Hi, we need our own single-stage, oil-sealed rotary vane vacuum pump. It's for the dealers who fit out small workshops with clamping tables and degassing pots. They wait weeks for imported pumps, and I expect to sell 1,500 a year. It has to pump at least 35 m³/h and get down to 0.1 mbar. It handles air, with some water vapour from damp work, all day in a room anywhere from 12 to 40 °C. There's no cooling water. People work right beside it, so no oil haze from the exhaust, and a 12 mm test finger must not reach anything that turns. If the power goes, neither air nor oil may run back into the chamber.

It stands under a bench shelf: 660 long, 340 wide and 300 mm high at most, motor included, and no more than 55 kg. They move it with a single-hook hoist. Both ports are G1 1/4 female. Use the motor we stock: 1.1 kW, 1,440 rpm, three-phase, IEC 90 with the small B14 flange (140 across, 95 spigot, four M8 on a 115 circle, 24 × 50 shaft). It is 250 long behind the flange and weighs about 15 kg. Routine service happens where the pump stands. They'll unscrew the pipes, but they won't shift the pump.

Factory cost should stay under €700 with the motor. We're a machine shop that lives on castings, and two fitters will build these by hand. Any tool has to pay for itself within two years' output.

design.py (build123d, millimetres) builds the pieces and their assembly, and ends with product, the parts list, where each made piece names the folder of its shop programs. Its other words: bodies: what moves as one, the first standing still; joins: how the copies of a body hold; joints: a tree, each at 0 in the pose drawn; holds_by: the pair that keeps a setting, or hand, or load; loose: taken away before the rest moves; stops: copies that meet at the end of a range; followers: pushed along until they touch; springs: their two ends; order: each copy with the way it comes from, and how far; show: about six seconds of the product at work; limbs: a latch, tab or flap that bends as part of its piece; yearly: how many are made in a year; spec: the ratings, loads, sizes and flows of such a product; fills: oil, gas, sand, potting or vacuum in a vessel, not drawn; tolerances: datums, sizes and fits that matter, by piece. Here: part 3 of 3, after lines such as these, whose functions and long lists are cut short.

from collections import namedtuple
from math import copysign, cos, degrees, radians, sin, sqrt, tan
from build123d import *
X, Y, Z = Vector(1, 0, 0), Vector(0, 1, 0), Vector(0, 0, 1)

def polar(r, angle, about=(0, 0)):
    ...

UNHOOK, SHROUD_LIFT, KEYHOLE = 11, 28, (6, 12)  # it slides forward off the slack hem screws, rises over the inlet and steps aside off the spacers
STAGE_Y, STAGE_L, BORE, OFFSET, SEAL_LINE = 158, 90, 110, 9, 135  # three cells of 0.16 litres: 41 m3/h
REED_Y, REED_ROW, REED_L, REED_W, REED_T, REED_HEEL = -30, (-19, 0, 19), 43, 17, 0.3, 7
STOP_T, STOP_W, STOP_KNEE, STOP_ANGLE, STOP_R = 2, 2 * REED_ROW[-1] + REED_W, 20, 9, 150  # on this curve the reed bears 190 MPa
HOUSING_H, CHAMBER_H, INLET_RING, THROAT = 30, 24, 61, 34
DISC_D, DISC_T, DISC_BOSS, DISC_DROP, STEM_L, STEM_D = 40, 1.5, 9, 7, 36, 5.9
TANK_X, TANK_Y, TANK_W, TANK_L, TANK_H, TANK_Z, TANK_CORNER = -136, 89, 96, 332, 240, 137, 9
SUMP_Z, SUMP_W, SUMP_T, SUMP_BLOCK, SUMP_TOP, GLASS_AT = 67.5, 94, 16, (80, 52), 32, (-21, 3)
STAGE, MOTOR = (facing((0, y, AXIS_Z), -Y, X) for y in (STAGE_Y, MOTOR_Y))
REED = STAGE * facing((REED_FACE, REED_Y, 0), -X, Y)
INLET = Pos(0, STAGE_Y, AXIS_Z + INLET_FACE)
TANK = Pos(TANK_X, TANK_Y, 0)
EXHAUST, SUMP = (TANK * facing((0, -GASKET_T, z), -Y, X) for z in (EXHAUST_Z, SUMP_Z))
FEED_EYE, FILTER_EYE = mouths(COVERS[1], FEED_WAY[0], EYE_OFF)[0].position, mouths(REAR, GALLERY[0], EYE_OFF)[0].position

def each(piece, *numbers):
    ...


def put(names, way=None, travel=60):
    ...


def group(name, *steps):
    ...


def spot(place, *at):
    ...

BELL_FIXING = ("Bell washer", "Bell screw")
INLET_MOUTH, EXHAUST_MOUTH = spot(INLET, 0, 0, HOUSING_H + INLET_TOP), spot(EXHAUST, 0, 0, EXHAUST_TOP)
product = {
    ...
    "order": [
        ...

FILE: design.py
        put("Bell-1", Y, 300), *[put(each(part, 5, 6, 7, 8), Y, 130) for part in BELL_FIXING],
        put("Foot bracket-1", Y), *[put(each(part, 9, 10), Y) for part in BELL_FIXING], put(each("Foot", 1, 2, 3), -Z), put("Foot nut-1", Z),
        group("motor", put(["Motor-1", "Motor shaft-1"]), put("Coupling hub-2", -Y), put("Set screw-2", X)), put("@motor", Y, 250),
        *[{"put": each(part, *pair), "path": [[0, -30, 0], [0, 0, z]]} for part in BELL_FIXING for pair, z in (((1, 2), 150), ((3, 4), -150))],
        group("guard", put("Rear grille-1"), put("Fan guard-1", -Y)), put("@guard", -Y, 100), put(each("Button screw"), -Y, 90),
        put("Fan-1", -Y), put("Fan washer-1", -Y), put("Fan screw-1", -Y),
        group("disc", put("Valve disc-1"), put("Valve facing-1", Z)),
        put(["Inlet spring-1", "Inlet O-ring-1"], Z), put("@disc", Z),  # the spring's length is adjusted until the facing floats at the seat's height, +0.3 / -0.5
        put("Inlet housing-1", Z), put(["Screen-1", "Inlet O-ring-2"], Z),
        put("Inlet flange-1", Z), put(each("Inlet screw"), Z, 70),
        put("Ballast body-1", Z), put("Ballast spring-1", Z), put("Ballast ball-1", Z), put("Ballast jet-1", Z),
        put(each("Post", 1, 2), Z), *[put(each(part, 1, 2), -Z, 15) for part in ("Spacer", "Hem washer", "Hem screw")],
        group("shroud", put("Shroud-1"), put("Grille-1", -Y)),
        {"put": ["@shroud"], "path": [[0, -UNHOOK, 0], [0, 0, SHROUD_LIFT], [UNHOOK, 0, 0], [0, -400, 0]]}, put("Roof screw-1", Z),  # a flat spanner tightens the hem screws from the side
        put("Port cap-1", Z), put("Port cap-2", -Y),
    ],
    "show": [{"move": {"inlet cap": 40, "exhaust cap": 40}, "seconds": 1},
             {"move": {"shaft": 180, "inlet valve": DISC_DROP, "ballast valve": 1, "reed": STOP_ANGLE}, "seconds": 1},
             {"move": {"shaft": 1260}, "seconds": 3, "steady": True},
             {"move": {"shaft": 1440, "inlet valve": 0, "ballast valve": 0, "reed": 0}, "seconds": 1}],
    "fills": [{"in": "Tank-1", "of": "mineral oil", "litres": 1.5}],  # 0.2 of it stands in the oil filter
    "spec": {
        "mates": [["Inlet flange-1", "G1 1/4", INLET_MOUTH, list(Z)], ["Exhaust cover-1", "G1 1/4", EXHAUST_MOUTH, list(-Y)]],
        "vacuum": ["Inlet flange-1", "Inlet housing-1", "Cylinder-1", "Fan end cover-1", "Drive end cover-1"],
        "wetted": ["Rotor-1", *each("Vane", 1, 2, 3), "Valve disc-1", "Valve facing-1", "Inlet spring-1", "Screen-1", "Reed-1", "Reed stop-1", "Baffle-1",
                   "Tank-1", "Exhaust cover-1", "Sump cover-1", "Filter cover-1", "Tank gasket-1", "Exhaust gasket-1", "Sump gasket-1", "Filter cover gasket-1",
                   "Mist cartridge-1", "Leaf spring-1", "Filter nipple-1", "Feed pipe-1", "Return pipe-1"],
        "meets": ["air", "water vapour", "mineral oil"],
        "mbar": 0.1, "grams": 46000, "range_c": [12, 40],
        "rpm": 1440, "volts": 400, "watts": 1100,  # sold without a lead: phases and earth are wired on site, through an overload switch
        "loads": [{"joint": "shaft", "newton_metres": 7.3}, {"in": "Tank-1", "bar": 0.6}],
        "flows": [  # the vanes part suction from exhaust at every angle, so each side is a passage of its own
            {"of": "air", "bar": 1, "in": spot(INLET, 0, 0, HOUSING_H + 8), "out": spot(STAGE, *polar(BORE / 2, 0), 0),
             "open": {"inlet valve": DISC_DROP}, "shut": {"inlet valve": 0}},
            {"of": "air", "bar": 0.6, "in": spot(REED, REED_L, 0, -5), "out": spot(EXHAUST, 0, 10, 5), "open": {"reed": STOP_ANGLE}, "shut": {"reed": 0}},
            {"of": "mineral oil", "bar": 1, "in": spot(TANK, 0, TANK_L / 2, SUMP_Z - 20), "out": list(FEED_EYE)},
        ],
    },
}
